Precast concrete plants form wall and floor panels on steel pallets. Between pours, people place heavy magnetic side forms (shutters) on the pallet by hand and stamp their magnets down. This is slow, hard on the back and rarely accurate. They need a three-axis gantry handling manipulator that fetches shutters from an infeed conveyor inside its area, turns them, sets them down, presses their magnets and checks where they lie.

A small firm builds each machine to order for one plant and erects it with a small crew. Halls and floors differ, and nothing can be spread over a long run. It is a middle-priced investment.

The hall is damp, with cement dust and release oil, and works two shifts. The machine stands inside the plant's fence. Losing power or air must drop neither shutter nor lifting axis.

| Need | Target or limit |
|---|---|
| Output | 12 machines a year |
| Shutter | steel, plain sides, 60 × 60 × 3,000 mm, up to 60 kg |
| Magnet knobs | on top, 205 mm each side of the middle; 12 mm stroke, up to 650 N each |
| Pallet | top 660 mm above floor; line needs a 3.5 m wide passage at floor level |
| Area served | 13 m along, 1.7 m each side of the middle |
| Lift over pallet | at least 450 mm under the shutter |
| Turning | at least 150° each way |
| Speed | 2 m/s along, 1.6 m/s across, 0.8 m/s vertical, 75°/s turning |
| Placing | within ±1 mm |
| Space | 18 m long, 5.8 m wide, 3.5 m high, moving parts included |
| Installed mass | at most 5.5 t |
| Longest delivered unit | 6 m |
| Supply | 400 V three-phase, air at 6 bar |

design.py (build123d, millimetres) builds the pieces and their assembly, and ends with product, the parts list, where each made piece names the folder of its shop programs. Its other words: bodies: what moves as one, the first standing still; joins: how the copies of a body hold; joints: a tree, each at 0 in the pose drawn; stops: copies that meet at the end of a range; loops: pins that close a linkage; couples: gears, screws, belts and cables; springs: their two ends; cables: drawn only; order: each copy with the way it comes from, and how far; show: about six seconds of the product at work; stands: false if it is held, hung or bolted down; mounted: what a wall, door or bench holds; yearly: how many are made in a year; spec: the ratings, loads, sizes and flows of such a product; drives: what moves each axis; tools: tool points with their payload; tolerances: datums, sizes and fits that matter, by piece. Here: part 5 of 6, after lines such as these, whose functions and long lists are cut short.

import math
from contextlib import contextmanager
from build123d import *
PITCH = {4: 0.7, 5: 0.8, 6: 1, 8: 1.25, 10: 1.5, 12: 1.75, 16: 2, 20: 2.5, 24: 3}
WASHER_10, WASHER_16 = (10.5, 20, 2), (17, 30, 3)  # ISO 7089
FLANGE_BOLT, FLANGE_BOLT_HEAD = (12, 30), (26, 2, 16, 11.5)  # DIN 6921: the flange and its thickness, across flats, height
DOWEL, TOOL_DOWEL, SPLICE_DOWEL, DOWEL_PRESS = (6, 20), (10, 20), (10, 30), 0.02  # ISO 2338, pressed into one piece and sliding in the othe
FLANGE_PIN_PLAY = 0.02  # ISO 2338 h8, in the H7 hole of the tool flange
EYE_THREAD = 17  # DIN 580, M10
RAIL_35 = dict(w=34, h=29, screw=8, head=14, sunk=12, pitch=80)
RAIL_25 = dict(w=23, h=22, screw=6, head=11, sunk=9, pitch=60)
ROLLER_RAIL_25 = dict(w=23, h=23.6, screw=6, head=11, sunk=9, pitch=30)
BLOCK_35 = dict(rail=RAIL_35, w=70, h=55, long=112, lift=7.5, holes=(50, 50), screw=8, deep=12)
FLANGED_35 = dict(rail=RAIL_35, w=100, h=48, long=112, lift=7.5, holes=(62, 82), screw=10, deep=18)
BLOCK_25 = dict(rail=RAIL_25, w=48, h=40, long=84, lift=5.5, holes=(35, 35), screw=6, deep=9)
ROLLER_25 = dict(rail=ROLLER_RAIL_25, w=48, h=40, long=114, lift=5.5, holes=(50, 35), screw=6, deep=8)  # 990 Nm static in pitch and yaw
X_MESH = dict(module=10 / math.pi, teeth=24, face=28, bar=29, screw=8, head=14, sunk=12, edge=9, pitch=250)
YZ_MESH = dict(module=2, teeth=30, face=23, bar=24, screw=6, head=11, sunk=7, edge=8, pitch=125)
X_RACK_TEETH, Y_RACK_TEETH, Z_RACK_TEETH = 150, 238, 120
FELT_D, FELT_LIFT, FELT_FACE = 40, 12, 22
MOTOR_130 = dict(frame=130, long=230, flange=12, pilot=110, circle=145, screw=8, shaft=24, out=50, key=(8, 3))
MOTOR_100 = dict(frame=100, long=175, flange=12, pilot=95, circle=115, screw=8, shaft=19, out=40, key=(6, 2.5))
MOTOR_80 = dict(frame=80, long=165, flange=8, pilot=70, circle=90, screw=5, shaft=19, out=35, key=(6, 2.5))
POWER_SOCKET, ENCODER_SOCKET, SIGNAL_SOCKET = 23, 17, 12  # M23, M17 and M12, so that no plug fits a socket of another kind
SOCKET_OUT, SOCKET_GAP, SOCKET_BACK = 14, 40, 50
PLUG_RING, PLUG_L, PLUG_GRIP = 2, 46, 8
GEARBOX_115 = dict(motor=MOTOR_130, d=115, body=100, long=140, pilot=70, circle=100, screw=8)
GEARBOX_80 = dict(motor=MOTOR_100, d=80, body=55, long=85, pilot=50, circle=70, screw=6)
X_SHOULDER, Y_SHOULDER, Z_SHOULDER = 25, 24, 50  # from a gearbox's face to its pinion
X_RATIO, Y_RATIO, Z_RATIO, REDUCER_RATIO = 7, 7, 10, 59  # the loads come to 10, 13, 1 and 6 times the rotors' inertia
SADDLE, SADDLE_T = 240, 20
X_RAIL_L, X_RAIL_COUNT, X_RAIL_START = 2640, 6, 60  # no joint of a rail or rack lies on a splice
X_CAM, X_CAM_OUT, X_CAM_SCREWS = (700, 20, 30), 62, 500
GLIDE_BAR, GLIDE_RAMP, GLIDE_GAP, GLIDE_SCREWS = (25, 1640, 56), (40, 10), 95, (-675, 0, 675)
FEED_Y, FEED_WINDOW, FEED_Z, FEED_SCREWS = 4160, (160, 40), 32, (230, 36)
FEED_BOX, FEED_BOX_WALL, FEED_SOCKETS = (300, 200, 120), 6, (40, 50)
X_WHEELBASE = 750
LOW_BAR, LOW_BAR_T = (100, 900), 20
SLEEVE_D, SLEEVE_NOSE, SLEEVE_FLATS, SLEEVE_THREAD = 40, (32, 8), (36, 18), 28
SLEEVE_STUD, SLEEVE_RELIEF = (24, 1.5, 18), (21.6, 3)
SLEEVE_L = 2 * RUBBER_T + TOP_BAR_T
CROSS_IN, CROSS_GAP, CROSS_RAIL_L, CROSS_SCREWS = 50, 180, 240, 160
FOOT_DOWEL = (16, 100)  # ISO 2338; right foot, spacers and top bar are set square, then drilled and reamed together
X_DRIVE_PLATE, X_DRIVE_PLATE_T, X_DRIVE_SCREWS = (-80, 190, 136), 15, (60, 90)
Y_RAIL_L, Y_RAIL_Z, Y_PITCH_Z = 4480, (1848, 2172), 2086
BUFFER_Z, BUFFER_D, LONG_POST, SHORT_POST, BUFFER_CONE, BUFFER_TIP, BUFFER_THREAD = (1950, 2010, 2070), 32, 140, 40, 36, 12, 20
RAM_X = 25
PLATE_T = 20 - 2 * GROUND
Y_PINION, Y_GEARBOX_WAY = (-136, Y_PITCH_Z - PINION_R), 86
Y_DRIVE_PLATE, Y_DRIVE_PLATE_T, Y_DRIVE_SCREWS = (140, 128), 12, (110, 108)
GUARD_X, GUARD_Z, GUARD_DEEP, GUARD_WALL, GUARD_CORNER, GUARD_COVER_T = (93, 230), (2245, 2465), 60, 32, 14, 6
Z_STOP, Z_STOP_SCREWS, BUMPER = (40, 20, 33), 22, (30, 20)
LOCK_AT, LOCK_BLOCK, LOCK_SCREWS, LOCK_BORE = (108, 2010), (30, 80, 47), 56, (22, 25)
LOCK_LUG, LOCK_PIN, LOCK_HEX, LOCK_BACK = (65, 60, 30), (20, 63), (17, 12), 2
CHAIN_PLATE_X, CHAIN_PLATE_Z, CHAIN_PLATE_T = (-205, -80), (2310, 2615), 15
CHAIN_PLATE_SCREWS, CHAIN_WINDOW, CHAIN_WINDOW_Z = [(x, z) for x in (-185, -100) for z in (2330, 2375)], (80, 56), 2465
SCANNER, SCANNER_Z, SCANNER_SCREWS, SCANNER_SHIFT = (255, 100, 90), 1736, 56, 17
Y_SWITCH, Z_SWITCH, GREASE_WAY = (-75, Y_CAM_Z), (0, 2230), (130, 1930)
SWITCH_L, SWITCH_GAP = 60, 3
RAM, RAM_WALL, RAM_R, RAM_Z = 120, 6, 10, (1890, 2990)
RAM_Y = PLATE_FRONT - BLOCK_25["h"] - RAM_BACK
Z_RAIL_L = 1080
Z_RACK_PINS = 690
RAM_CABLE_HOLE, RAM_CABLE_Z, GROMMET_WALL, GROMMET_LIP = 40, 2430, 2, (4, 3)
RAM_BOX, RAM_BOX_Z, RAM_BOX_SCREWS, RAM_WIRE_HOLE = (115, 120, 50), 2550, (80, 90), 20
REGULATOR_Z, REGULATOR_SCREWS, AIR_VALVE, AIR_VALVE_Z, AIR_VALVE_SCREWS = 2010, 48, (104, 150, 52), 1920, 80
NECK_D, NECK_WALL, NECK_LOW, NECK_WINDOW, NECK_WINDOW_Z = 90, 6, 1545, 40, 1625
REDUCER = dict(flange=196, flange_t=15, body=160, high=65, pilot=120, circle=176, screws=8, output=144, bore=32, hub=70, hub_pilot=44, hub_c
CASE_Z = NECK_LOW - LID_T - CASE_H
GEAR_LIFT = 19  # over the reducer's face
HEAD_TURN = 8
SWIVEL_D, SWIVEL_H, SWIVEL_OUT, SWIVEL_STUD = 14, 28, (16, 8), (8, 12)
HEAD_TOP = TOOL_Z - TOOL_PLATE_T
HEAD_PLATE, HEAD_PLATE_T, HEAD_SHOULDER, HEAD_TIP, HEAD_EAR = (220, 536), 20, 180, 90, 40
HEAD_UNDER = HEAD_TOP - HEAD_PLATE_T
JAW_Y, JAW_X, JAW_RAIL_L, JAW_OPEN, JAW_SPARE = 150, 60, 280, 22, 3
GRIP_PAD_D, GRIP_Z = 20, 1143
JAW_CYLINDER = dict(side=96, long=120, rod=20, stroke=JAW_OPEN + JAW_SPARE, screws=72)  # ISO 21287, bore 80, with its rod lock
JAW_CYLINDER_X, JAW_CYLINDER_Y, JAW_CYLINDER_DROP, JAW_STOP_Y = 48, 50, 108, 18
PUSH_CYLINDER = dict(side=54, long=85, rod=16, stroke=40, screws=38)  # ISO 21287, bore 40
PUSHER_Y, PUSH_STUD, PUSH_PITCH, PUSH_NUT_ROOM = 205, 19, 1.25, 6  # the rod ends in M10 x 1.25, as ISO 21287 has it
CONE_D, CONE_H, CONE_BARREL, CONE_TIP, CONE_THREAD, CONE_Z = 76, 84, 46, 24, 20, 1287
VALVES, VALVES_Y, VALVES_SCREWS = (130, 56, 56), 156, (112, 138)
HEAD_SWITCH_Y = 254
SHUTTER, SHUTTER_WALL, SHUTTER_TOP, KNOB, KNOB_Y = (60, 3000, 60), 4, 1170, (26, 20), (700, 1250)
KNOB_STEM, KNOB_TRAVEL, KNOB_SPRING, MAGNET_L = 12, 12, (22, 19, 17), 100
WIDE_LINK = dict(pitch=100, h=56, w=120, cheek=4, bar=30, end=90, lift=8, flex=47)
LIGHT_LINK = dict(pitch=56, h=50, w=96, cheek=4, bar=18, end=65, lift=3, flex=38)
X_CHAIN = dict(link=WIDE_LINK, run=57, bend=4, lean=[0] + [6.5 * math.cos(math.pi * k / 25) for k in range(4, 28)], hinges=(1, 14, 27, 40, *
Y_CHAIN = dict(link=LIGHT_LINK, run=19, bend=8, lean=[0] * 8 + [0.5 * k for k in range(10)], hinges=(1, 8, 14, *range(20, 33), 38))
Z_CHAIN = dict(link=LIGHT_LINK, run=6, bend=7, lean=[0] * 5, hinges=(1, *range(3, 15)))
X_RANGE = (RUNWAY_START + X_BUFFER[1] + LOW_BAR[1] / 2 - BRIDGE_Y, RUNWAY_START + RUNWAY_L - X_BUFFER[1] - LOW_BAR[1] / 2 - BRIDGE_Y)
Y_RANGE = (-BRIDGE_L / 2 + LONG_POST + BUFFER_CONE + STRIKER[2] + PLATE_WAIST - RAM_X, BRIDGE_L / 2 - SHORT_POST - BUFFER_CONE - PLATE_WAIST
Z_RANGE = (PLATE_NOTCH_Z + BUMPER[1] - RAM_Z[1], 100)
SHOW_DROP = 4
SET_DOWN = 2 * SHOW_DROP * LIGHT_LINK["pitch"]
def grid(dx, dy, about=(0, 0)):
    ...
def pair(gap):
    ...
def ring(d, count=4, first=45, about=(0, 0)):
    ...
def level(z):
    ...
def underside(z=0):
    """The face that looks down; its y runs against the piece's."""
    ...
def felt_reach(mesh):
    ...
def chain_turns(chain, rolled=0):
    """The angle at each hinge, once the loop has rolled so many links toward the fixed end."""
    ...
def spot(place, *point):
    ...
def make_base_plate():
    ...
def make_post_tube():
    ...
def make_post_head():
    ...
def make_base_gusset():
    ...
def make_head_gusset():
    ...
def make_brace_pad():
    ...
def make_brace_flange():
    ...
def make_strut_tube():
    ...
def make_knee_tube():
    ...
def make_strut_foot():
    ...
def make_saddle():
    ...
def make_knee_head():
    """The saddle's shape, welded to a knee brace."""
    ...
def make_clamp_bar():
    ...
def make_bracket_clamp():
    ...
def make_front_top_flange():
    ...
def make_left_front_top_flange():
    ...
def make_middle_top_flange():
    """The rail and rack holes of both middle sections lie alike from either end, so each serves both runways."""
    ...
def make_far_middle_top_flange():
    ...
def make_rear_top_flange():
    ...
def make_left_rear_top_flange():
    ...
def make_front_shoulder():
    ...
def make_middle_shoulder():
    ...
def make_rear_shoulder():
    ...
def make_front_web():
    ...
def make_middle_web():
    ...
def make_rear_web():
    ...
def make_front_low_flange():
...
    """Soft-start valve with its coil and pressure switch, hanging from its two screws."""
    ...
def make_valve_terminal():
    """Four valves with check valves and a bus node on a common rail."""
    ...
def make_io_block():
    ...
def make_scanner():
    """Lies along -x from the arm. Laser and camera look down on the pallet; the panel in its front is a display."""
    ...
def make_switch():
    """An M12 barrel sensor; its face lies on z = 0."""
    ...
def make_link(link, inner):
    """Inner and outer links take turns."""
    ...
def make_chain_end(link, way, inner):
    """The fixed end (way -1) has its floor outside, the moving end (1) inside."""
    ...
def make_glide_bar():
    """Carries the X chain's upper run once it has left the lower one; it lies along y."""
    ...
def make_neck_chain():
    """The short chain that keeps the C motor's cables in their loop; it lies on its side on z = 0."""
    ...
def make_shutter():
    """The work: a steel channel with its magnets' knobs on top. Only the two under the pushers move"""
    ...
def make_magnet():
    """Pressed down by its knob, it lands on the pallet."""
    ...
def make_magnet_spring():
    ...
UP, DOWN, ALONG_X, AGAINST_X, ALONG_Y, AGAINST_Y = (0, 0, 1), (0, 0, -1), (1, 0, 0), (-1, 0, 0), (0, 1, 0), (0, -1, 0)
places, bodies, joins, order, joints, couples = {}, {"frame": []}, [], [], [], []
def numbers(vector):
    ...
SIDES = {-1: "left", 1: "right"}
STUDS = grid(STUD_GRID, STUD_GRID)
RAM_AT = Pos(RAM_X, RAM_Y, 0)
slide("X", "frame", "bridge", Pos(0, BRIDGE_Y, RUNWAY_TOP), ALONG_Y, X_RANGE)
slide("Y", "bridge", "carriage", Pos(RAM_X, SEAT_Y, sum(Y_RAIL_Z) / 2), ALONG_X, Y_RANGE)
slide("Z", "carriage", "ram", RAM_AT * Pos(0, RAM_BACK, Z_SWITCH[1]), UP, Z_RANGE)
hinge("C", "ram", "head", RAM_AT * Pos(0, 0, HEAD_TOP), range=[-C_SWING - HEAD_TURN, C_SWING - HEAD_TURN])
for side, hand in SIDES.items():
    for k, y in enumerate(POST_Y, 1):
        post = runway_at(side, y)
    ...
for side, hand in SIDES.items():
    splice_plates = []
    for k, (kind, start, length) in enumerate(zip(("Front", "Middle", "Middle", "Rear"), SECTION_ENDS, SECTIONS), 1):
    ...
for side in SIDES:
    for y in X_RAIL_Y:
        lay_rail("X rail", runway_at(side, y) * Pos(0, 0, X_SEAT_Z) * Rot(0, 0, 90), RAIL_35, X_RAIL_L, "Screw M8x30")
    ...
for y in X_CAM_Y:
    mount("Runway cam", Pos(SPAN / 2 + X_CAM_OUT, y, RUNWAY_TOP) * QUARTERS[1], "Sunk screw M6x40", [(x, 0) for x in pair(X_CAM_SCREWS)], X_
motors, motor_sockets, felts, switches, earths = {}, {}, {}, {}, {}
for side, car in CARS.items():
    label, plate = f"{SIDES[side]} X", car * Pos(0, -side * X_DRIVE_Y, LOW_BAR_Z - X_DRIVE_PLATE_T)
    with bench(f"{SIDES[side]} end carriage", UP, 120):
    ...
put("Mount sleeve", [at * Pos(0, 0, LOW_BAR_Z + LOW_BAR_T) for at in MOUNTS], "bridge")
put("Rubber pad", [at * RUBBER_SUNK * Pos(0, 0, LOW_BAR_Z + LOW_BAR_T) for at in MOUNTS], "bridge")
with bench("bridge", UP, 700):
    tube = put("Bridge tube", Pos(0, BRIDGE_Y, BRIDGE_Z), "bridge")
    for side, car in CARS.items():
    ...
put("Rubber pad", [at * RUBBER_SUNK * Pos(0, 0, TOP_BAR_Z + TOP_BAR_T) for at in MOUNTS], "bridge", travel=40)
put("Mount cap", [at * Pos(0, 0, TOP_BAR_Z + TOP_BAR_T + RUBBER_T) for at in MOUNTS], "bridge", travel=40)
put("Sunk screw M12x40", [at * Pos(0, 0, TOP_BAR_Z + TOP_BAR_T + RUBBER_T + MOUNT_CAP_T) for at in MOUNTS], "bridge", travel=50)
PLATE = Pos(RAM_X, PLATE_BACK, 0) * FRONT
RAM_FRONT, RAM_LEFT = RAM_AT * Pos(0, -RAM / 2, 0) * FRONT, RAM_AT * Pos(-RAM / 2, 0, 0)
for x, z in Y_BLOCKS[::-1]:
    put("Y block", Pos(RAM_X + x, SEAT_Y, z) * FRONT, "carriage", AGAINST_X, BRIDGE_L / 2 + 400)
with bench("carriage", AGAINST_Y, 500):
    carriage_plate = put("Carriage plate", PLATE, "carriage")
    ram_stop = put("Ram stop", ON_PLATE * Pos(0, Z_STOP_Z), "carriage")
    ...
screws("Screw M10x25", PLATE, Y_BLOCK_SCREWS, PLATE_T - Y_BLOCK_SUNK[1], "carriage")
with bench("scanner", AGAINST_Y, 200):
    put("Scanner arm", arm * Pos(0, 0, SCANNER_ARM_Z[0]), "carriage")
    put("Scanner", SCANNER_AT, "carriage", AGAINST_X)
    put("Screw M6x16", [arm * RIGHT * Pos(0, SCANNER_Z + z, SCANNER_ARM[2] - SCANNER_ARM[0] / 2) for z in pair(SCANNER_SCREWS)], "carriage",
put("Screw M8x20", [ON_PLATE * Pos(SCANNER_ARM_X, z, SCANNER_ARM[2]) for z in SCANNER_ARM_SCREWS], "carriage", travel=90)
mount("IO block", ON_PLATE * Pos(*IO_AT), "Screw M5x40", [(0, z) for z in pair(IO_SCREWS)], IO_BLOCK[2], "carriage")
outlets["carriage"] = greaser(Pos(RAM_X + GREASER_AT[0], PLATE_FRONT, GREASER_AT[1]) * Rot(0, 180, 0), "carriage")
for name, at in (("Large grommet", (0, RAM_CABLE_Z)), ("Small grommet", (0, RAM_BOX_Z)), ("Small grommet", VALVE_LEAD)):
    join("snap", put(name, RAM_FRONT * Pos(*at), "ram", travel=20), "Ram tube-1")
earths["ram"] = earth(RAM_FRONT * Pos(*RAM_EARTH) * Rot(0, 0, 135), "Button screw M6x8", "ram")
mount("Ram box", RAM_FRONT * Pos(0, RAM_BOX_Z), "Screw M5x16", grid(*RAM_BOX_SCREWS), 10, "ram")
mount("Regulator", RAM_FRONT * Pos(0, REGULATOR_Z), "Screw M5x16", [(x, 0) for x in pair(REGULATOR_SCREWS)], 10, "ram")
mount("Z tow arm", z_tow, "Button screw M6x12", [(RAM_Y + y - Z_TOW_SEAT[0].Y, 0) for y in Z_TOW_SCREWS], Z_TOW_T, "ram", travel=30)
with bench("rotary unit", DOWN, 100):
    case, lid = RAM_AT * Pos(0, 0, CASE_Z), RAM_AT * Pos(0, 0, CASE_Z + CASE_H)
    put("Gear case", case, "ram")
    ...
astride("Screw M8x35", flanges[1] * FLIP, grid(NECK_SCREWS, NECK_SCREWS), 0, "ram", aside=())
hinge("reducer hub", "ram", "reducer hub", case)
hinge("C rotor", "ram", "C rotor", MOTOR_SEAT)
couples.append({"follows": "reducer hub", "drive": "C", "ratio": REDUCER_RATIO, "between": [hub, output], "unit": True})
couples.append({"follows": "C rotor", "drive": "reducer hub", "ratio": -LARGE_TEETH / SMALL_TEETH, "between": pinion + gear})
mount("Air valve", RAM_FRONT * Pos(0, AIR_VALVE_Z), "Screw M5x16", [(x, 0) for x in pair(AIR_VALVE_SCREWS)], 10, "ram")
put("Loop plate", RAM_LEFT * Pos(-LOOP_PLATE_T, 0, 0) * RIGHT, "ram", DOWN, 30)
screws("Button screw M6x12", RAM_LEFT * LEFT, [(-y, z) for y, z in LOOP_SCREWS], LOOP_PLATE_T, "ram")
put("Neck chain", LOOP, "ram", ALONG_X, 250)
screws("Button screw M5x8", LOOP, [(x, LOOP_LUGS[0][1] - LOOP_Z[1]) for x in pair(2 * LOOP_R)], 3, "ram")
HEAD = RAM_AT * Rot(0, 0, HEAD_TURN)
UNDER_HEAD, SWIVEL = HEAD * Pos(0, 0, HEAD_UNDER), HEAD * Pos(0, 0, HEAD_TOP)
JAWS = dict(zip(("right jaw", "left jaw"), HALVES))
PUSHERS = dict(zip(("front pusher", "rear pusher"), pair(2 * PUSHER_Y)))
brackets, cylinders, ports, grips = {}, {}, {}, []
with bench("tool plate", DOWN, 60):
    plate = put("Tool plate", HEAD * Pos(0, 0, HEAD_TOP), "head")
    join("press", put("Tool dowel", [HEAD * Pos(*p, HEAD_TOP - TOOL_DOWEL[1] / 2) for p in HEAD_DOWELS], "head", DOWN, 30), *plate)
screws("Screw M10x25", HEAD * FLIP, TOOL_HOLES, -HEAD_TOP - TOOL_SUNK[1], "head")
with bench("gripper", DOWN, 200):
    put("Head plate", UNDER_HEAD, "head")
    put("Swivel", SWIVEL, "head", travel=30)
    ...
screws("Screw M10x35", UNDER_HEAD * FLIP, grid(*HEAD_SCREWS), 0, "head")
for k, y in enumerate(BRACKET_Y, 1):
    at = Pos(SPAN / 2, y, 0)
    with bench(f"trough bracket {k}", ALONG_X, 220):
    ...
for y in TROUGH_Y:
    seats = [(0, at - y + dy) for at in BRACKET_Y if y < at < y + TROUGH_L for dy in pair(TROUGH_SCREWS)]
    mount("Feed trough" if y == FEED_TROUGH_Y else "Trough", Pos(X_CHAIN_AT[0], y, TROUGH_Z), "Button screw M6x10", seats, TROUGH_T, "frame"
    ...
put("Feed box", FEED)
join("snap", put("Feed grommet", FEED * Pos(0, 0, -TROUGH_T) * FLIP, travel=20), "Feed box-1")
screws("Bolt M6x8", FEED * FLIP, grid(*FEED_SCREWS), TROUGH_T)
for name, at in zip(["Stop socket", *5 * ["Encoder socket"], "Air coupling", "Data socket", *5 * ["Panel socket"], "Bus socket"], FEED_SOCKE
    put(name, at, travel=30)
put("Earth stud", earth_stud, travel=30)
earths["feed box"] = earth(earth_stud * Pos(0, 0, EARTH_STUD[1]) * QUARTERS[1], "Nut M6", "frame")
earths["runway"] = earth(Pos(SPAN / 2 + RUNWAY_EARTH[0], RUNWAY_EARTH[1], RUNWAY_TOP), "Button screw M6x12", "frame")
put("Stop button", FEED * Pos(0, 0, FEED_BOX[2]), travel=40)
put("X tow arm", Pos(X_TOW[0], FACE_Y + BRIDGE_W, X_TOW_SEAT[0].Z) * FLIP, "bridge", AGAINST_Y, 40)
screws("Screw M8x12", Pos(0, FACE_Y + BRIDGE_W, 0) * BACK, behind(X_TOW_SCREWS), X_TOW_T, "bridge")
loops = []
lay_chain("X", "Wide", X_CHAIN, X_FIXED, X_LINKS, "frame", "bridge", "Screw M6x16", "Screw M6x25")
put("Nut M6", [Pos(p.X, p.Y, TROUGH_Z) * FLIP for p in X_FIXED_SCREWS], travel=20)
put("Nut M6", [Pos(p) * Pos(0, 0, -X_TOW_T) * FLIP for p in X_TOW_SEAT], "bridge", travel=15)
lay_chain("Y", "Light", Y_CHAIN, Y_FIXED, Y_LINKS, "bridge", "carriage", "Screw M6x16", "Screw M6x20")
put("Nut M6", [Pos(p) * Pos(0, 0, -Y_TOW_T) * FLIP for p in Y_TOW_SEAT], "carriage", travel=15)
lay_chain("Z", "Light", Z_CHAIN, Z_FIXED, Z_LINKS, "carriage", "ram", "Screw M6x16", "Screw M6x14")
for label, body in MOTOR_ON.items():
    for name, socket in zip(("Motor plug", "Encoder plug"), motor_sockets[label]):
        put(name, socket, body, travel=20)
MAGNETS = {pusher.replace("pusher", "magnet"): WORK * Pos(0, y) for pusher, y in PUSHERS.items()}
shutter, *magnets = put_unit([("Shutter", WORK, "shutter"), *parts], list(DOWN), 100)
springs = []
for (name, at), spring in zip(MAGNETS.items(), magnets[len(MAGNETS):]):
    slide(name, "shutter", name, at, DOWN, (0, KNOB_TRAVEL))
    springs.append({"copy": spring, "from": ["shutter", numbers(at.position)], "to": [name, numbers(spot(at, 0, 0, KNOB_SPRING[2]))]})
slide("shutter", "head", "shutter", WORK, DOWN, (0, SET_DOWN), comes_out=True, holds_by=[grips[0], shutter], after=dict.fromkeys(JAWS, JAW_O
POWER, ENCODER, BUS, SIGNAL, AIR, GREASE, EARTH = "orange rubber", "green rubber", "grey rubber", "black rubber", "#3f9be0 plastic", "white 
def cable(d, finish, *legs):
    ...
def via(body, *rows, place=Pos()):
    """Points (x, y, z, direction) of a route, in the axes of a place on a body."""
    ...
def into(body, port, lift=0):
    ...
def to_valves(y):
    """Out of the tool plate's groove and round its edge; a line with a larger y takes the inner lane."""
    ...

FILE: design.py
cable(8, AIR, via("ram", (18, REGULATOR_Z - 25, 24, ALONG_X), (62, REGULATOR_Z - 75, 28, AGAINST_Y), (30, AIR_VALVE_Z - 35, 30, AGAINST_X), place=RAM_FRONT))
cable(8, AIR, via("ram", (-22, -RAM / 2 - 30, AIR_VALVE_Z - 75, DOWN), (-52, -RAM / 2, AIR_VALVE_Z - 170, DOWN), (-54, -30, NECK_WINDOW_Z + 60, DOWN),
                  (-NECK_D / 2, -4, NECK_WINDOW_Z - 10, (1, 0.3, -0.3)), (0, 0, NECK_LOW + 30, DOWN), (0, 0, CASE_Z - 40, DOWN), place=RAM_AT), into("head", SWIVEL, SWIVEL_H))
cable(8, AIR, via("head", (-SWIVEL_OUT[0], 0, SWIVEL_OUT[1], AGAINST_X), place=SWIVEL), to_valves(0))
EXITS = {"right jaw": -1, "left jaw": 1}  # the side on which a jaw's lines come out, away from its bracket
for k, (name, ends) in enumerate(ports.items()):
    for n, port in enumerate(ends):
        at, way, z = (HEAD.inverse() * port).position, 2 * n - 1, HEAD_TOP + 22 + 8 * k
        route = via("head", (0, 0, -4, UP), (0, 0, 2, UP), place=port)
        out = EXITS.get(name, 1)
        if name in JAWS:
            y, over = at.Y + 4 * way, at.Z + 22 + 8 * n
            route += via("head", (at.X + 24 * out, y, over, (out, 0, 0)), (out * HEAD_PLATE[0] / 2, y, over, (out, 0, 0)),
                         (out * (HEAD_PLATE[0] / 2 + 25 + 4 * way), y, HEAD_UNDER, UP), place=HEAD)
        else:
            route += via("head", (HEAD_PLATE[0] / 2, at.Y, HEAD_UNDER - 8 * n, (1, 0, 1)), place=HEAD)
        side = math.copysign(1, VALVES_Y - at.Y)
        route += via("head", (out * (HEAD_PLATE[0] / 2 + 25 + 4 * way), VALVES_Y - side * (55 if side > 0 else 25), z, (0, side, 0)),
                     (47 * out, VALVES_Y + 8 * way, z, (-out, 0, 0)), place=HEAD)
        cable(HOSE, AIR, route)

# Each cylinder reports its stroke from a sensor in its slot
for k, name in enumerate(ports):
    out = EXITS.get(name, -1)
    edge, z = out * HEAD_PLATE[0] / 2, HEAD_TOP + 30 + 6 * k
    if name in JAWS:
        y, top = -out * (JAW_CYLINDER_Y + 20), HEAD_UNDER - JAW_CYLINDER_DROP + JAW_CYLINDER["side"] / 2
        route = via("head", (30 * out, y, top, UP), (50 * out, y, top + 18, (out, 0, 0)), (edge, y, top + 18, (out, 0, 0)), (edge + 14 * out, y, HEAD_UNDER, UP), place=HEAD)
    else:
        route = via("head", (-PUSH_CYLINDER["side"] / 2, PUSHERS[name], HEAD_UNDER - 25, AGAINST_X), (edge, PUSHERS[name], HEAD_UNDER - 10, (-1, 0, 1)), place=HEAD)
    side = math.copysign(1, VALVES_Y - PUSHERS.get(name, 0))
    cable(3, SIGNAL, route, via("head", (edge + 14 * out, VALVES_Y - side * (45 if side > 0 else 25), z, (0, side, 0)), (47 * out, VALVES_Y, z, (-out, 0, 0)), place=HEAD))

# Grease lines from the cartridges to the felt wheels
for side, hand in SIDES.items():
    port = spot(felts[f"{hand} X"], 0, 0, FELT_LIFT / 2) - Vector(side * 8, 0, 0)
    cable(4, GREASE, via("bridge", (*outlets[f"{hand} X"], DOWN), (*(port - Vector(side * 70, 10, -40)), (side * 0.4, 0.2, -1)), (*port, (side, 0, 0))))
outlet = (PLATE.inverse() * Pos(outlets["carriage"])).position
cable(4, GREASE, via("carriage", (*outlet, AGAINST_Y), (outlet.X + 28, outlet.Y - 28, outlet.Z - 10, ALONG_X), (outlet.X + 52, outlet.Y + 40, PLATE_T + 12, ALONG_Y),
      (Z_FELT[0], GUARD_Z[0] - 20, PLATE_T + FELT_LIFT / 2, ALONG_Y), (Z_FELT[0], Z_FELT[1] - 8, PLATE_T + FELT_LIFT / 2, ALONG_Y), place=PLATE))
cable(4, GREASE, via("carriage", (*outlet, AGAINST_Y), (outlet.X - 18, outlet.Y - 32, outlet.Z - 10, (-1, 0, -0.6)), (*GREASE_WAY, PLATE_T, DOWN), (*GREASE_WAY, 0, DOWN),
      (GREASE_WAY[0] - 50, GREASE_WAY[1] + 30, -25, (-1, 0.6, 0)), (Y_PINION[0] + felt_reach(YZ_MESH) + 8, Y_PINION[1], -Y_DRIVE_PLATE_T - FELT_LIFT / 2, AGAINST_X), place=PLATE))


# ================================================================ the list of pieces
STEEL, ALUMINIUM, SHEET = "mild steel S235", "aluminium 6061-T6", "galvanised steel DX51D"
BLUE, YELLOW, DARK, GREY, ZINC = "#1673c8 paint", "#e3bf00 paint", "#2f383b paint", "#6b6760 paint", "zinc steel"
MADE = [
    (STEEL, BLUE, ["Base plate", "Post tube", "Post head", "Base gusset", "Head gusset", "Brace pad", "Brace flange", "Strut tube", "Strut foot", "Knee tube", "Knee head",
                   "Saddle", "Splice plate", "End stop", "End stop rib", "Bracket arm", "Bracket upright", "Bracket shelf", "Bracket gusset"]),
    (STEEL, BLUE, [f"{kind} {part}" for kind in ("Front", "Middle", "Rear") for part in ("top flange", "web", "low flange")]),
    (STEEL, BLUE, ["Left front top flange", "Far middle top flange", "Left rear top flange"]),
    (STEEL, YELLOW, ["Bridge tube", "End plate", "Bridge foot", "Foot gusset"]),
    (STEEL, "steel", ["Low seat", "Top seat", "Ram seat", "Front shoulder", "Middle shoulder", "Rear shoulder", "Bridge shoulder", "Ram shoulder"]),
    (STEEL, DARK, ["Ram tube", "Ram flange", "Lock lug", "Scanner arm", "Loop plate"]),
    ("structural steel S355", DARK, ["Ram cap"]),
    (STEEL, GREY, ["Carriage plate", "Neck tube", "Neck flange"]),
    (STEEL, ZINC, ["Clamp bar", "Bracket clamp", "Runway cam", "Low bar", "Top bar", "Mount sleeve", "Mount cap", "Foot spacer", "X drive plate", "End washer", "Limit cam",
                   "Long buffer post", "Short buffer post", "X tow arm", "Y tow arm", "Z tow arm", "Greaser angle", "Y drive plate", "Z drive plate", "Ram stop",
                   "Bridge cam", "Striker bar", "Lock block", "Jaw bracket", "Jaw pad", "Finger", "Tie plate"]),
    (SHEET, ZINC, ["Trough", "Feed trough", "Tray", "Middle tray"]),
    (ALUMINIUM, "aluminium", ["Guard cover", "Chain plate", "Gear case", "Gear lid", "Tool plate", "Head plate", "Hood plate"]),
    (ALUMINIUM, "black anodised aluminium", ["Guard frame"]),
    (ALUMINIUM, "#d02020 paint", ["Motor adapter"]),
    ("alloy steel 42CrMo4", "steel", ["Motor pinion", "Centre gear"]),
    ("alloy steel 42CrMo4", ZINC, ["Lock pin"]),
    ("stainless steel 304", "stainless steel", ["Hood", "Cable tube"]),
    ("acetal (POM)", "black plastic", ["Push cone"]),
    ("rubber NBR", "black rubber", ["Rubber pad"]),
]
STANDARDS = {"Screw": "ISO4762", "Sunk screw": "ISO10642", "Button screw": "ISO7380", "Set screw": "ISO4026", "Bolt": "ISO4017", "Nut": "ISO4032", "Thin nut": "ISO4035"}


def threads(face, points, d, deep, male=False, pitch=None):
    return [{"male": male, "d": d, "pitch": pitch or PITCH[d], "from": numbers(spot(face.location, *p)), "to": numbers(spot(face.location, *p, -deep))} for p in points]


def stud(d, length, top=0, pitch=None):
    return threads(level(top), [(0, 0)], d, length, True, pitch)


def bought(name, material="steel", finish=None, grams=None, tapping=None):
    entry = {"bought": name, "material": material, "finish": finish or material, "grams": grams, "threads": tapping}
    return {key: value for key, value in entry.items() if value}


def block_entry(name, block):
    return bought(name, tapping=threads(level(block["h"]), grid(*block["holes"]), block["screw"], block["deep"]))


def motor_entries(motor, rating, brake, grams):
    name = f"AC servo motor 400 V {rating}, 4500 rpm, with a {brake} Nm spring brake and absolute encoder"
    return {f"Motor {motor['frame']}": bought(name, "steel", "black paint", grams[0]), f"Motor {motor['frame']} rotor": bought(name, grams=grams[1])}


def gearbox_entries(axis, gearbox, ratio, mesh, shoulder, grams):
    name, motor = f"planetary gearbox {gearbox['d']}, ratio {ratio}, on the {axis} axis", gearbox["motor"]
    holes_in_case = threads(level(gearbox["long"]), ring(motor["circle"]), motor["screw"], 16) + threads(underside(), ring(gearbox["circle"]), gearbox["screw"], 2 * gearbox["screw"] + 2)
    rack = f"hardened rack and pinion, module {mesh['module']:.3g}, {mesh['teeth']} teeth, spline DIN 5480 25 x 1.25, on the {axis} axis"
    return {f"{axis} gearbox": bought(name, "aluminium", "black paint", grams[0], holes_in_case),
            f"{axis} gearbox output": bought(name, grams=grams[1], tapping=threads(underside(1 - shoulder - mesh["face"]), [(0, 0)], 8, 19)),
            f"{axis} gearbox input": bought(name, grams=grams[2]), f"{axis} pinion": bought(rack), f"{axis} rack": bought(rack)}


CHAIN_PARTS = ("fixed end", "inner link", "outer link", "inner end", "outer end")
REDUCER_NAME = f"hollow cycloidal reducer, ratio {REDUCER_RATIO}, 250 Nm, with main bearing and seals"
JAW_NAME = "compact air cylinder 80 x 25, ISO 21287 mounting, 10 bar, long rod, with position sensor and a 3 kN one-way spring rod lock that holds against opening until the opening air frees it"
PUSH_NAME = "compact air cylinder 40 x 40, ISO 21287, 10 bar, with position sensor"
SOCKET_KINDS = {"Panel socket": "keyed power panel socket M23, 6 poles, 630 V 28 A", "Encoder socket": "keyed signal panel socket M17, 12 poles, 60 V",
                "Bus socket": "panel socket M12, Y-coded, fieldbus and 24 V 6 A", "Data socket": "panel socket M12, X-coded, Ethernet",
                "Stop socket": "panel socket M12, A-coded, 8 poles, 24 V"}
CROSS_NAME, SHUTTER_NAME = "profile rail guide 35, 240 long, with its block", "magnetic shutter 60 x 60 x 3000 with push-button magnets"
pieces = {name: {"folder": name.lower().replace(" ", "_"), "material": material, "finish": finish} for material, finish, names in MADE for name in names}
pieces |= {name: {"bought": f"{STANDARDS[kind]} {size}"} for name in places for kind, _, size in [name.rpartition(" ")] if kind in STANDARDS}
pieces |= motor_entries(MOTOR_130, "3.2 kW 10.3 Nm", 20, (11000, 3000)) | motor_entries(MOTOR_100, "2 kW 6.9 Nm", 8, (5200, 1400)) | motor_entries(MOTOR_80, "0.75 kW 2.4 Nm", 2.5, (2900, 900))
pieces |= gearbox_entries("X", GEARBOX_115, X_RATIO, X_MESH, X_SHOULDER, (4800, 1900, 700)) | gearbox_entries("Y", GEARBOX_80, Y_RATIO, YZ_MESH, Y_SHOULDER, (1700, 700, 300))
pieces |= gearbox_entries("Z", GEARBOX_115, Z_RATIO, YZ_MESH, Z_SHOULDER, (4800, 2100, 700))
pieces |= {f"{kind} {part}": bought(f"energy chain {link['h']} x {link['w']}, pitch {link['pitch']}", "PA6-GF30", "black plastic")
           for kind, link in (("Wide", WIDE_LINK), ("Light", LIGHT_LINK)) for part in CHAIN_PARTS if f"{kind} {part}" in places}
pieces |= {
    "Anchor": bought("bonded anchor M20 with washer and nut", finish=ZINC),
    "Dowel": {"bought": "ISO2338 6x20"}, "Tool dowel": {"bought": "ISO2338 10x20"}, "Splice dowel": {"bought": "ISO2338 10x30"},
    "Foot dowel": {"bought": "ISO2338 16x100"},
    "Flange pin": {"bought": "ISO2338 10x20"},  # h8
    "Washer": {"bought": "ISO7089 M10"}, "Splice washer": {"bought": "ISO7089 M16"},
    "Lock nut": {"bought": "ISO4035 M12x1"}, "Rod nut": {"bought": "ISO4035 M10x1.25"},
    "Flange bolt": bought("hexagon flange bolt DIN 6921 M12x30", finish=ZINC, tapping=stud(*FLANGE_BOLT)),
    "Mount bush": bought("polyurethane bush 40 x 50 x 25, 95 Shore A", "TPU", "black rubber"),
    "Eye bolt": bought("eye bolt DIN 580 M10", finish=ZINC, tapping=stud(10, EYE_THREAD)),

    "X rail": bought("profile rail 35, 2640 long"), "X block": block_entry("profile rail block 35, high", BLOCK_35),
    "Y rail": bought("profile rail 35, 4480 long"), "Y block": block_entry("profile rail block 35, flanged", FLANGED_35),
    "Z rail": bought("profile rail 25, 1080 long"), "Z block": block_entry("profile rail block 25, high", BLOCK_25),
    "Jaw rail": bought("roller profile rail 25, 280 long"), "Jaw block": block_entry("roller profile rail block 25, high, long, sealed, 990 Nm static", ROLLER_25),
    "Cross rail": bought(CROSS_NAME), "Cross block": block_entry(CROSS_NAME, BLOCK_35),
    "Runway buffer": bought("cellular buffer 80 x 120 with steel cap, M12, 1 kJ", "rubber", "black rubber", tapping=stud(12, 18)),
    "Buffer cone": bought("conical rubber buffer 32 x 36, M10, 15 J", "rubber", "black rubber", tapping=stud(10, 15)),
    "Bumper": bought("rubber buffer 30 x 20, M8, 12 J", "rubber", "black rubber", tapping=stud(8, 12)),
    "Felt wheel": bought("felt lubricating wheel on its M8 axle", finish="dark grey", tapping=stud(8, 10)),
    "Greaser": bought("automatic grease cartridge 120 ml with two outlets and its own cell", "PA6", "black plastic", 400, stud(12, 16)),
    "Reducer": bought(REDUCER_NAME, finish="black paint", grams=3600),
    "Reducer output": bought(REDUCER_NAME, grams=4200, tapping=threads(underside(-REDUCER["high"]), TOOL_HOLES, 10, 18)),
    "Reducer input": bought(REDUCER_NAME, grams=1200, tapping=threads(level(GEAR_LIFT), ring(REDUCER["hub_circle"]), 5, 12)),
    "Jaw cylinder": bought(JAW_NAME, "aluminium", grams=1900, tapping=threads(level(JAW_CYLINDER["long"]), cylinder_screws(JAW_CYLINDER), 10, 20)),
    "Jaw rod": bought(JAW_NAME, tapping=threads(level(JAW_ROD_END), [(0, 0)], 12, 20)),
    "Push cylinder": bought(PUSH_NAME, "aluminium"), "Push rod": bought(PUSH_NAME, tapping=stud(10, PUSH_STUD, PUSH_ROD_END + PUSH_STUD, PUSH_PITCH)),
    "Grip pad": bought("serrated hardened grip pad 20 x 10, M6", tapping=threads(level(GRIP_PAD_H), [(0, 0)], 6, GRIP_PAD_H)),
    "Regulator": bought("pressure regulator G1/4 with gauge, 0.5 to 8 bar", "aluminium", "white plastic", 250),
    "Air valve": bought("soft-start and exhaust valve 24 V 3 W with pressure switch", "aluminium", grams=900),
    "Valve terminal": bought("valve terminal 24 V 8 W, four 5/2 valves with check valves, one regulator plate, inputs and bus node", "aluminium", grams=750),
    "Swivel": bought("rotary elbow with ball bearings for an 8 mm air hose, 10 bar, on an M8 stud", "brass", "chrome", 40, stud(*SWIVEL_STUD)),
    "IO block": bought("safe fieldbus input block 24 V 3 W, IP67", "PA6", "dark grey plastic", 220),
    "Ram box": bought("safe fieldbus node in its box, 24 V 2 W, with a 2 A output for the air valve and an input for its pressure switch", "aluminium", "light grey paint", 550),
    "Scanner": bought("laser profile scanner, range 0.7 to 1.5 m, power over Ethernet 48 V 10 W", "aluminium", "light grey paint", 2600, threads(Plane.YZ, [(y, -SCANNER_SHIFT) for y in pair(SCANNER_SCREWS)], 6, 14)),
    "Limit switch": bought("inductive sensor M12, 4 mm, 24 V, normally closed", "brass", "chrome", 35, stud(12, SWITCH_L, SWITCH_L, 1)),
    "Shutter sensor": bought("laser sensor M12 with background suppression, 24 V", "brass", "chrome", 35, stud(12, SWITCH_L, SWITCH_L, 1)),
    "Feed box": bought("connection box 300 x 200 x 120, IP65", "aluminium", "light grey paint",
                       tapping=threads(level(FEED_BOX_WALL), grid(*FEED_SCREWS) + [FEED_EARTH], 6, FEED_BOX_WALL) + threads(FEED_BOTTOM, FEED_PORTS, 20, FEED_BOX_WALL, pitch=1.5)
                       + threads(level(FEED_BOX[2]), [(0, 0)], 22, FEED_BOX_WALL, pitch=1.5)),
    **{name: bought(kind, "brass", "chrome", 60, stud(20, FEED_BOX_WALL + 4, pitch=1.5)) for name, kind in SOCKET_KINDS.items()},
    "Earth stud": bought("earth stud M6 through a wall, with a terminal inside", "brass", tapping=stud(6, EARTH_STUD[0]) + stud(6, EARTH_STUD[2], sum(EARTH_STUD[1:]))),
    "Air coupling": bought("bulkhead coupling M20 for a 10 mm air hose", "brass", grams=70, tapping=stud(20, FEED_BOX_WALL + 4, pitch=1.5)),
    "Large grommet": bought("open grommet for a 40 mm hole", "rubber", "black rubber"), "Small grommet": bought("open grommet for a 20 mm hole", "rubber", "black rubber"),
    "Neck grommet": bought("open grommet for a 40 mm hole in a round wall", "rubber", "black rubber"),
    "Feed grommet": bought("split cable entry for 15 lines, IP65, with strain relief", "rubber", "black rubber"),
    "Chain plate grommet": bought("edge protection profile for a 15 mm wall", "rubber", "black rubber"),
    "Cable clamp": bought("twin cable clamp 12 and 8", "PP", "black plastic"),
    "Earth lug": bought("ring lug M6 for two 6 mm2 wires, with toothed washer", "copper", "tin"),
    "Glide bar": bought("glide bar 25 x 56 for the energy chain", "HDPE", "black plastic", tapping=threads(underside(), [(0, y) for y in GLIDE_SCREWS], 6, 16)),
    "Stop button": bought("emergency stop button 22 mm, two break contacts", "PA6", "red plastic", 60, stud(22, 30, pitch=1.5)),
    "Motor plug": bought("keyed power plug M23, 6 poles, 630 V 28 A", "brass", "chrome", 90, threads(level(0), [(0, 0)], POWER_SOCKET, PLUG_GRIP, pitch=1)),
    "Encoder plug": bought("keyed signal plug M17, 12 poles, 60 V", "brass", "chrome", 50, threads(level(0), [(0, 0)], ENCODER_SOCKET, PLUG_GRIP, pitch=1)),
    "Neck chain": bought("energy chain 26 x 40 with its end brackets", "PA6-GF30", "black plastic"),
    "Shutter": bought(SHUTTER_NAME, finish="#9aa59c paint") | {"prop": True}, "Magnet": bought(SHUTTER_NAME) | {"prop": True},
    "Magnet spring": bought(SHUTTER_NAME, "spring steel", "steel"),
}
pieces["Mount sleeve"]["threads"] = stud(SLEEVE_STUD[0], SLEEVE_STUD[2] - SLEEVE_RELIEF[1], -SLEEVE_RELIEF[1], SLEEVE_STUD[1]) + threads(level(SLEEVE_L), [(0, 0)], 12, SLEEVE_THREAD)
pieces["Low bar"]["threads"] = threads(level(LOW_BAR_T), [(0, y) for y in pair(X_WHEELBASE)], SLEEVE_STUD[0], LOW_BAR_T, pitch=SLEEVE_STUD[1])
pieces["Push cone"]["threads"] = threads(level(0), [(0, 0)], 10, CONE_THREAD, pitch=PUSH_PITCH)
pieces["Saddle"]["threads"] = threads(level(SADDLE_T), STUDS, 16, SADDLE_T)
pieces["Lock pin"]["threads"] = stud(*LOCK_PIN, LOCK_PIN[1])
pieces["Lock lug"]["threads"] = threads(level(LOCK_LUG[2]), [(LOCK_AT[0] - RAM / 2, 0)], LOCK_PIN[0], LOCK_LUG[2])
for name, t, points in (("X drive plate", X_DRIVE_PLATE_T, [(-X_CAM_OUT, 0)]), ("Carriage plate", PLATE_T, [Y_SWITCH, Z_SWITCH]), ("Head plate", HEAD_PLATE_T, [(0, HEAD_SWITCH_Y)])):
    pieces[name]["threads"] = threads(level(t), points, 12, t, pitch=1)
for motor in (MOTOR_130, MOTOR_100, MOTOR_80):
    pieces[f"Motor {motor['frame']}"]["threads"] = [t for socket, d in zip(sockets(motor), (POWER_SOCKET, ENCODER_SOCKET)) for t in threads(Plane(socket), [(0, 0)], d, SOCKET_OUT, True, 1)]

CHAINS = {"X": (X_CHAIN, 1, (62, 74)), "Y": (Y_CHAIN, 1, (25, 38)), "Z": (Z_CHAIN, -1, (7, 14))}


def move(seconds, turn=0, **rolled):
    pose = {"C": turn}
    for axis, count in rolled.items():
        chain, sense, free = CHAINS[axis]
        pose[axis] = sense * 2 * chain["link"]["pitch"] * count
        changes = [now - before for now, before in zip(chain_turns(chain, count), chain_turns(chain))]
        pose |= {f"{axis} link {k}": changes[k - 1] for k in chain["hinges"] if k not in free}
    return {"move": pose, "seconds": seconds, "steady": True}


def set_to(seconds, *groups):
    return {"move": {name: to for names, to in groups for name in names}, "seconds": seconds}


SHOW_LINKS, SHOW_TURN, KNOB_GAP = 5, 90 - HEAD_TURN, CONE_Z - CONE_H - SHUTTER_TOP - KNOB[1]
show = [move(0.45, SHOW_TURN * k / SHOW_LINKS, X=k, Y=-k) for k in range(1, SHOW_LINKS + 1)]
show += [move(0.3, SHOW_TURN, Z=k) for k in range(1, SHOW_DROP + 1)]
show += [set_to(0.25, (PUSHERS, KNOB_GAP)), set_to(0.25, (PUSHERS, KNOB_GAP + KNOB_TRAVEL), (MAGNETS, KNOB_TRAVEL)), set_to(0.35, (PUSHERS, 0)), set_to(0.5, (JAWS, JAW_OPEN))]
for k in range(1, SHOW_DROP + 1):
    show.append(move(0.3, SHOW_TURN, Z=SHOW_DROP - k))
    show[-1]["move"]["shutter"] = SET_DOWN * k / SHOW_DROP


def copies(name, shape):
    return [place * shape for place in places[name]]


if __name__ == "__main__":
    assembly = Compound(children=[
        *copies("Base plate", make_base_plate()),  # Base plate
        *copies("Post tube", make_post_tube()),  # Post tube
        *copies("Post head", make_post_head()),  # Post head
        *copies("Base gusset", make_base_gusset()),  # Base gusset
        *copies("Head gusset", make_head_gusset()),  # Head gusset
        *copies("Brace pad", make_brace_pad()),  # Brace pad
        *copies("Anchor", make_anchor()),  # Anchor
        *copies("Brace flange", make_brace_flange()),  # Brace flange
        *copies("Strut tube", make_strut_tube()),  # Strut tube
        *copies("Strut foot", make_strut_foot()),  # Strut foot
        *copies("Front low flange", make_front_low_flange()),  # Front low flange
        *copies("Front web", make_front_web()),  # Front web
        *copies("Front top flange", make_front_top_flange()),  # Front top flange
        *copies("Left front top flange", make_left_front_top_flange()),  # Left front top flange
        *copies("Front shoulder", make_front_shoulder()),  # Front shoulder
        *copies("Splice plate", make_splice_plate()),  # Splice plate
        *copies("Saddle", make_saddle()),  # Saddle
        *copies("Clamp bar", make_clamp_bar()),  # Clamp bar
        *copies("Middle low flange", make_middle_low_flange()),  # Middle low flange
        *copies("Middle web", make_middle_web()),  # Middle web
        *copies("Middle top flange", make_middle_top_flange()),  # Middle top flange
        *copies("Far middle top flange", make_far_middle_top_flange()),  # Far middle top flange
        *copies("Middle shoulder", make_middle_shoulder()),  # Middle shoulder
        *copies("Splice dowel", make_dowel(*SPLICE_DOWEL)),  # Splice dowel
        *copies("Splice washer", make_washer(*WASHER_16)),  # Splice washer
        *copies("Rear low flange", make_rear_low_flange()),  # Rear low flange
        *copies("Rear web", make_rear_web()),  # Rear web
        *copies("Rear top flange", make_rear_top_flange()),  # Rear top flange
        *copies("Left rear top flange", make_left_rear_top_flange()),  # Left rear top flange
        *copies("Rear shoulder", make_rear_shoulder()),  # Rear shoulder
        *copies("Knee tube", make_knee_tube()),  # Knee tube
        *copies("Knee head", make_knee_head()),  # Knee head
        *copies("X rail", make_rail(RAIL_35, X_RAIL_L)),  # X rail
        *copies("X rack", make_rack(X_MESH, X_RACK_TEETH)),  # X rack
        *copies("X block", make_block(BLOCK_35)),  # X block
        *copies("End stop", make_end_stop()),  # End stop
        *copies("End stop rib", make_end_stop_rib()),  # End stop rib
        *copies("Runway buffer", make_runway_buffer()),  # Runway buffer
        *copies("Runway cam", make_runway_cam()),  # Runway cam
        *copies("Low bar", make_low_bar()),  # Low bar
        *copies("X drive plate", make_x_drive_plate()),  # X drive plate
        *copies("Washer", make_washer(*WASHER_10)),  # Washer
        *copies("X gearbox", make_gearbox_case(GEARBOX_115)),  # X gearbox
        *copies("X gearbox output", make_gearbox_output(GEARBOX_115, X_MESH, X_SHOULDER)),  # X gearbox output
        *copies("X gearbox input", make_gearbox_input(GEARBOX_115)),  # X gearbox input
        *copies("X pinion", make_pinion(X_MESH)),  # X pinion
        *copies("End washer", make_end_washer()),  # End washer
        *copies("Motor 130", make_motor_case(MOTOR_130)),  # Motor 130
        *copies("Motor 130 rotor", make_motor_rotor(MOTOR_130)),  # Motor 130 rotor
        *copies("Felt wheel", make_felt_wheel()),  # Felt wheel
        *copies("Limit switch", make_switch()),  # Limit switch
        *copies("Lock nut", make_nut(12, thin=True)),  # Lock nut
        *copies("Mount sleeve", make_mount_sleeve()),  # Mount sleeve
        *copies("Rubber pad", make_rubber_pad()),  # Rubber pad
        *copies("Bridge tube", make_bridge_tube()),  # Bridge tube
        *copies("End plate", make_end_plate()),  # End plate
        *copies("Bridge foot", make_bridge_foot()),  # Bridge foot
        *copies("Foot gusset", make_foot_gusset()),  # Foot gusset
        *copies("Low seat", make_low_seat()),  # Low seat
        *copies("Top seat", make_top_seat()),  # Top seat
        *copies("Bridge shoulder", make_bridge_shoulder()),  # Bridge shoulder
        *copies("Bridge cam", make_bridge_cam()),  # Bridge cam
        *copies("Y rail", make_rail(RAIL_35, Y_RAIL_L)),  # Y rail
        *copies("Y rack", make_rack(YZ_MESH, Y_RACK_TEETH)),  # Y rack
        *copies("Limit cam", make_limit_cam()),  # Limit cam
        *copies("Long buffer post", make_long_buffer_post()),  # Long buffer post
        *copies("Buffer cone", make_buffer(BUFFER_D, BUFFER_CONE, 10, BUFFER_TIP)),  # Buffer cone
        *copies("Short buffer post", make_short_buffer_post()),  # Short buffer post
        *copies("Cross rail", make_rail(RAIL_35, CROSS_RAIL_L)),  # Cross rail
        *copies("Cross block", make_block(BLOCK_35)),  # Cross block
        *copies("Foot spacer", make_foot_spacer()),  # Foot spacer
        *copies("Top bar", make_top_bar()),  # Top bar
        *copies("Foot dowel", make_dowel(*FOOT_DOWEL)),  # Foot dowel
        *copies("Mount bush", make_mount_bush()),  # Mount bush
        *copies("Tray", make_tray()),  # Tray
        *copies("Middle tray", make_middle_tray()),  # Middle tray
        *copies("Cable clamp", make_cable_clamp()),  # Cable clamp
        *copies("Earth lug", make_earth_lug()),  # Earth lug
        *copies("Greaser angle", make_greaser_angle()),  # Greaser angle
        *copies("Greaser", make_greaser()),  # Greaser
        *copies("Mount cap", make_mount_cap()),  # Mount cap
        *copies("Y block", make_block(FLANGED_35)),  # Y block
        *copies("Carriage plate", make_carriage_plate()),  # Carriage plate
        *copies("Striker bar", make_striker_bar()),  # Striker bar
        *copies("Ram stop", make_ram_stop()),  # Ram stop
        *copies("Lock block", make_lock_block()),  # Lock block
        *copies("Bumper", make_buffer(*BUMPER, 8)),  # Bumper
        *copies("Y drive plate", make_y_drive_plate()),  # Y drive plate
        *copies("Y gearbox", make_gearbox_case(GEARBOX_80)),  # Y gearbox
        *copies("Y gearbox output", make_gearbox_output(GEARBOX_80, YZ_MESH, Y_SHOULDER)),  # Y gearbox output
        *copies("Y gearbox input", make_gearbox_input(GEARBOX_80)),  # Y gearbox input
        *copies("Y pinion", make_pinion(YZ_MESH)),  # Y pinion
        *copies("Motor 100", make_motor_case(MOTOR_100)),  # Motor 100
        *copies("Motor 100 rotor", make_motor_rotor(MOTOR_100)),  # Motor 100 rotor
        *copies("Ram tube", make_ram_tube()),  # Ram tube
        *copies("Ram seat", make_ram_seat()),  # Ram seat
        *copies("Ram shoulder", make_ram_shoulder()),  # Ram shoulder
        *copies("Ram cap", make_ram_cap()),  # Ram cap
        *copies("Ram flange", make_ram_flange()),  # Ram flange
        *copies("Lock lug", make_lock_lug()),  # Lock lug
        *copies("Lock pin", make_lock_pin()),  # Lock pin
        *copies("Thin nut M20", make_nut(20, thin=True)),  # Thin nut M20
        *copies("Eye bolt", make_eye_bolt()),  # Eye bolt
        *copies("Z rail", make_rail(RAIL_25, Z_RAIL_L)),  # Z rail
        *copies("Z rack", make_rack(YZ_MESH, Z_RACK_TEETH, pair(Z_RACK_PINS))),  # Z rack
        *copies("Z block", make_block(BLOCK_25)),  # Z block
        *copies("Z drive plate", make_z_drive_plate()),  # Z drive plate
        *copies("Z gearbox", make_gearbox_case(GEARBOX_115)),  # Z gearbox
        *copies("Z gearbox output", make_gearbox_output(GEARBOX_115, YZ_MESH, Z_SHOULDER)),  # Z gearbox output
        *copies("Z gearbox input", make_gearbox_input(GEARBOX_115)),  # Z gearbox input
        *copies("Z pinion", make_pinion(YZ_MESH)),  # Z pinion
        *copies("Guard frame", make_guard_frame()),  # Guard frame
        *copies("Guard cover", make_guard_cover()),  # Guard cover
        *copies("Chain plate", make_chain_plate()),  # Chain plate
        *copies("Chain plate grommet", make_window_grommet(CHAIN_WINDOW, CHAIN_PLATE_T)),  # Chain plate grommet
        *copies("Y tow arm", make_y_tow_arm()),  # Y tow arm
        *copies("Scanner arm", make_scanner_arm()),  # Scanner arm
        *copies("Scanner", make_scanner()),  # Scanner
        *copies("IO block", make_io_block()),  # IO block
        *copies("Large grommet", make_grommet(RAM_CABLE_HOLE)),  # Large grommet
        *copies("Small grommet", make_grommet(RAM_WIRE_HOLE)),  # Small grommet
        *copies("Ram box", make_ram_box()),  # Ram box
        *copies("Regulator", make_regulator()),  # Regulator
        *copies("Z tow arm", make_z_tow_arm()),  # Z tow arm
        *copies("Gear case", make_gear_case()),  # Gear case
        *copies("Reducer", make_reducer_case()),  # Reducer
        *copies("Reducer output", make_reducer_output()),  # Reducer output
        *copies("Reducer input", make_reducer_input()),  # Reducer input
        *copies("Centre gear", make_centre_gear()),  # Centre gear
        *copies("Dowel", make_dowel(*DOWEL)),  # Dowel
        *copies("Gear lid", make_gear_lid()),  # Gear lid
        *copies("Cable tube", make_cable_tube()),  # Cable tube
        *copies("Neck tube", make_neck_tube()),  # Neck tube
        *copies("Neck flange", make_neck_flange()),  # Neck flange
        *copies("Neck grommet", make_neck_grommet()),  # Neck grommet
        *copies("Motor adapter", make_motor_adapter()),  # Motor adapter
        *copies("Motor 80", make_motor_case(MOTOR_80)),  # Motor 80
        *copies("Motor 80 rotor", make_motor_rotor(MOTOR_80)),  # Motor 80 rotor
        *copies("Motor pinion", make_motor_pinion()),  # Motor pinion
        *copies("Air valve", make_air_valve()),  # Air valve
        *copies("Loop plate", make_loop_plate()),  # Loop plate
        *copies("Neck chain", make_neck_chain()),  # Neck chain
        *copies("Tool plate", make_tool_plate()),  # Tool plate
        *copies("Flange pin", make_dowel(TOOL_DOWEL[0] - FLANGE_PIN_PLAY, TOOL_DOWEL[1])),  # Flange pin
        *copies("Tool dowel", make_dowel(*TOOL_DOWEL)),  # Tool dowel
        *copies("Head plate", make_head_plate()),  # Head plate
        *copies("Swivel", make_swivel()),  # Swivel
        *copies("Valve terminal", make_valve_terminal()),  # Valve terminal
        *copies("Jaw rail", make_rail(ROLLER_RAIL_25, JAW_RAIL_L)),  # Jaw rail
        *copies("Jaw bracket", make_jaw_bracket()),  # Jaw bracket
        *copies("Jaw cylinder", make_jaw_cylinder()),  # Jaw cylinder
        *copies("Jaw rod", make_jaw_rod()),  # Jaw rod
        *copies("Jaw block", make_block(ROLLER_25)),  # Jaw block
        *copies("Jaw pad", make_jaw_pad()),  # Jaw pad
        *copies("Finger", make_finger()),  # Finger
        *copies("Grip pad", make_grip_pad()),  # Grip pad
        *copies("Tie plate", make_tie_plate()),  # Tie plate

        *copies("Thin nut M10", make_nut(10, thin=True)),  # Thin nut M10
        *copies("Push cylinder", make_push_cylinder()),  # Push cylinder
        *copies("Push rod", make_push_rod()),  # Push rod
        *copies("Rod nut", make_nut(10, thin=True)),  # Rod nut
        *copies("Push cone", make_push_cone()),  # Push cone
        *copies("Shutter sensor", make_switch()),  # Shutter sensor
        *copies("Hood plate", make_hood_plate()),  # Hood plate
        *copies("Hood", make_hood()),  # Hood
        *copies("Bracket arm", make_bracket_arm()),  # Bracket arm
        *copies("Bracket upright", make_bracket_upright()),  # Bracket upright
        *copies("Bracket shelf", make_bracket_shelf()),  # Bracket shelf
        *copies("Bracket gusset", make_bracket_gusset()),  # Bracket gusset
        *copies("Bracket clamp", make_bracket_clamp()),  # Bracket clamp
        *copies("Trough", make_trough()),  # Trough
        *copies("Feed trough", make_feed_trough()),  # Feed trough
        *copies("Glide bar", make_glide_bar()),  # Glide bar
        *copies("Feed box", make_feed_box()),  # Feed box
        *copies("Feed grommet", make_cable_entry()),  # Feed grommet
        *copies("Panel socket", make_panel_socket(POWER_SOCKET)),  # Panel socket
        *copies("Encoder socket", make_panel_socket(ENCODER_SOCKET)),  # Encoder socket
        *copies("Bus socket", make_panel_socket(SIGNAL_SOCKET)),  # Bus socket
        *copies("Data socket", make_panel_socket(SIGNAL_SOCKET)),  # Data socket
        *copies("Stop socket", make_panel_socket(SIGNAL_SOCKET)),  # Stop socket
        *copies("Air coupling", make_panel_socket(20)),  # Air coupling
        *copies("Earth stud", make_earth_stud()),  # Earth stud
        *copies("Stop button", make_stop_button()),  # Stop button
        *copies("X tow arm", make_x_tow_arm()),  # X tow arm
        *copies("Wide fixed end", make_chain_end(WIDE_LINK, -1, inner=True)),  # Wide fixed end
        *copies("Wide inner end", make_chain_end(WIDE_LINK, 1, inner=True)),  # Wide inner end
        *copies("Wide outer link", make_link(WIDE_LINK, inner=False)),  # Wide outer link
        *copies("Wide inner link", make_link(WIDE_LINK, inner=True)),  # Wide inner link
        *copies("Light fixed end", make_chain_end(LIGHT_LINK, -1, inner=True)),  # Light fixed end
        *copies("Light outer end", make_chain_end(LIGHT_LINK, 1, inner=False)),  # Light outer end
        *copies("Light outer link", make_link(LIGHT_LINK, inner=False)),  # Light outer link
        *copies("Light inner link", make_link(LIGHT_LINK, inner=True)),  # Light inner link
        *copies("Light inner end", make_chain_end(LIGHT_LINK, 1, inner=True)),  # Light inner end
        *copies("Motor plug", make_plug(POWER_SOCKET)),  # Motor plug
        *copies("Encoder plug", make_plug(ENCODER_SOCKET)),  # Encoder plug
        *copies("Shutter", make_shutter()),  # Shutter
        *copies("Magnet", make_magnet()),  # Magnet
        *copies("Magnet spring", make_magnet_spring()),  # Magnet spring
        *copies("Bolt M6x8", make_bolt(6, 8)),  # Bolt M6x8
        *copies("Bolt M10x35", make_bolt(10, 35)),  # Bolt M10x35
        *copies("Flange bolt", make_flange_bolt()),  # Flange bolt
        *copies("Bolt M16x45", make_bolt(16, 45)),  # Bolt M16x45
        *copies("Bolt M16x60", make_bolt(16, 60)),  # Bolt M16x60
        *copies("Bolt M16x160", make_bolt(16, 160)),  # Bolt M16x160
        *copies("Button screw M5x8", make_button_screw(5, 8)),  # Button screw M5x8
        *copies("Button screw M5x10", make_button_screw(5, 10)),  # Button screw M5x10
        *copies("Button screw M6x8", make_button_screw(6, 8)),  # Button screw M6x8
        *copies("Button screw M6x10", make_button_screw(6, 10)),  # Button screw M6x10
        *copies("Button screw M6x12", make_button_screw(6, 12)),  # Button screw M6x12
        *copies("Button screw M6x16", make_button_screw(6, 16)),  # Button screw M6x16
        *copies("Nut M6", make_nut(6)),  # Nut M6
        *copies("Nut M12", make_nut(12)),  # Nut M12
        *copies("Nut M16", make_nut(16)),  # Nut M16
        *copies("Screw M5x16", make_cap_screw(5, 16)),  # Screw M5x16
        *copies("Screw M5x25", make_cap_screw(5, 25)),  # Screw M5x25
        *copies("Screw M5x40", make_cap_screw(5, 40)),  # Screw M5x40
        *copies("Screw M5x50", make_cap_screw(5, 50)),  # Screw M5x50
        *copies("Screw M5x100", make_cap_screw(5, 100)),  # Screw M5x100
        *copies("Screw M6x12", make_cap_screw(6, 12)),  # Screw M6x12
        *copies("Screw M6x14", make_cap_screw(6, 14)),  # Screw M6x14
        *copies("Screw M6x16", make_cap_screw(6, 16)),  # Screw M6x16
        *copies("Screw M6x20", make_cap_screw(6, 20)),  # Screw M6x20
        *copies("Screw M6x22", make_cap_screw(6, 22)),  # Screw M6x22
        *copies("Screw M6x25", make_cap_screw(6, 25)),  # Screw M6x25
        *copies("Screw M6x30", make_cap_screw(6, 30)),  # Screw M6x30
        *copies("Screw M6x80", make_cap_screw(6, 80)),  # Screw M6x80
        *copies("Screw M8x12", make_cap_screw(8, 12)),  # Screw M8x12
        *copies("Screw M8x16", make_cap_screw(8, 16)),  # Screw M8x16
        *copies("Screw M8x20", make_cap_screw(8, 20)),  # Screw M8x20
        *copies("Screw M8x25", make_cap_screw(8, 25)),  # Screw M8x25
        *copies("Screw M8x30", make_cap_screw(8, 30)),  # Screw M8x30
        *copies("Screw M8x35", make_cap_screw(8, 35)),  # Screw M8x35
        *copies("Screw M8x60", make_cap_screw(8, 60)),  # Screw M8x60
        *copies("Screw M10x25", make_cap_screw(10, 25)),  # Screw M10x25
        *copies("Screw M10x30", make_cap_screw(10, 30)),  # Screw M10x30
        *copies("Screw M10x35", make_cap_screw(10, 35)),  # Screw M10x35
        *copies("Screw M12x30", make_cap_screw(12, 30)),  # Screw M12x30
        *copies("Set screw M6x8", make_set_screw(6, 8)),  # Set screw M6x8
        *copies("Set screw M10x40", make_set_screw(10, 40)),  # Set screw M10x40
        *copies("Sunk screw M4x12", make_sunk_screw(4, 12)),  # Sunk screw M4x12
        *copies("Sunk screw M5x25", make_sunk_screw(5, 25)),  # Sunk screw M5x25
        *copies("Sunk screw M6x20", make_sunk_screw(6, 20)),  # Sunk screw M6x20
        *copies("Sunk screw M6x25", make_sunk_screw(6, 25)),  # Sunk screw M6x25
        *copies("Sunk screw M6x40", make_sunk_screw(6, 40)),  # Sunk screw M6x40
        *copies("Sunk screw M8x20", make_sunk_screw(8, 20)),  # Sunk screw M8x20
        *copies("Sunk screw M8x30", make_sunk_screw(8, 30)),  # Sunk screw M8x30
        *copies("Sunk screw M12x40", make_sunk_screw(12, 40)),  # Sunk screw M12x40
    ])

product = {
    "name": "Gantry shuttering robot",
    "yearly": 12,
    "pieces": pieces,
    "bodies": bodies,
    "joins": joins,
    "joints": joints,
    "couples": couples,
    "loops": loops,
    "springs": springs,
    "stops": [
        *[{"joint": "X", "at": at, "between": ["Low bar-1", f"Runway buffer-{k}"]} for k, at in enumerate(X_RANGE, 1)],
        *[{"joint": "Y", "at": at, "between": [*edge, cone]} for side, at, edge in zip(SIDES, Y_RANGE, (striker, carriage_plate)) for cone in cones[side]],
        {"joint": "Z", "at": Z_RANGE[0], "between": [*ram_cap, bumpers[0]]},
        {"joint": "Z", "at": Z_RANGE[1], "between": ram_bumper + ram_stop},
        {"joint": "right jaw", "at": 0, "between": datum_screw + brackets["right jaw"]},
        {"joint": "left jaw", "at": -JAW_SPARE, "between": cylinders["left jaw"][::-1]},
        *[{"joint": name, "at": JAW_OPEN, "between": cylinders[name][::-1]} for name in JAWS],
        *[{"joint": name, "at": at, "between": cylinders[name][::-1]} for name in PUSHERS for at in (0, PUSH_CYLINDER["stroke"])],
        *[{"joint": name, "at": at, "between": [magnet, shutter]} for name, magnet in zip(MAGNETS, magnets) for at in (0, KNOB_TRAVEL)],
    ],
    # Motor torque times gearing at 90 % (the rotary unit at 80 %) gives 1690, 1440 and 3090 N and 425 Nm; the drivers' current limits keep
    # the axes to the figures below. The cylinders work at 6 bar, the left jaw at 5.3 bar.
    # At top speed the X, Y, Z and C motors turn at 4380, 4460, 3180 and 3320 rpm. The Z brake holds 3.5 times the loaded ram.
    "drives": [
        {"joint": "X", "by": motors["left X"], "rated": 1210, "peak": 3600, "speed": 2500, "brake": True},
        {"joint": "X", "by": motors["right X"], "rated": 1210, "peak": 3600, "speed": 2500, "brake": True},
        {"joint": "Y", "by": motors["Y"], "rated": 1030, "peak": 3090, "speed": 2000, "brake": True},
        {"joint": "Z", "by": motors["Z"], "rated": 3020, "peak": 9000, "speed": 1000, "brake": True},
        {"joint": "C", "by": motors["C"], "rated": 190, "peak": 500, "speed": 90, "brake": True},
        *[{"joint": name, "by": cylinders[name], "rated": force, "peak": force, "speed": 100} for name, force in zip(JAWS, (2820, 2500))],
        *[{"joint": name, "by": cylinders[name], "rated": 750, "peak": 750, "speed": 100} for name in PUSHERS],
    ],
    "tools": [{"on": "Head plate-1", "at": [RAM_X, RAM_Y, GRIP_Z], "payload_kg": 60}],
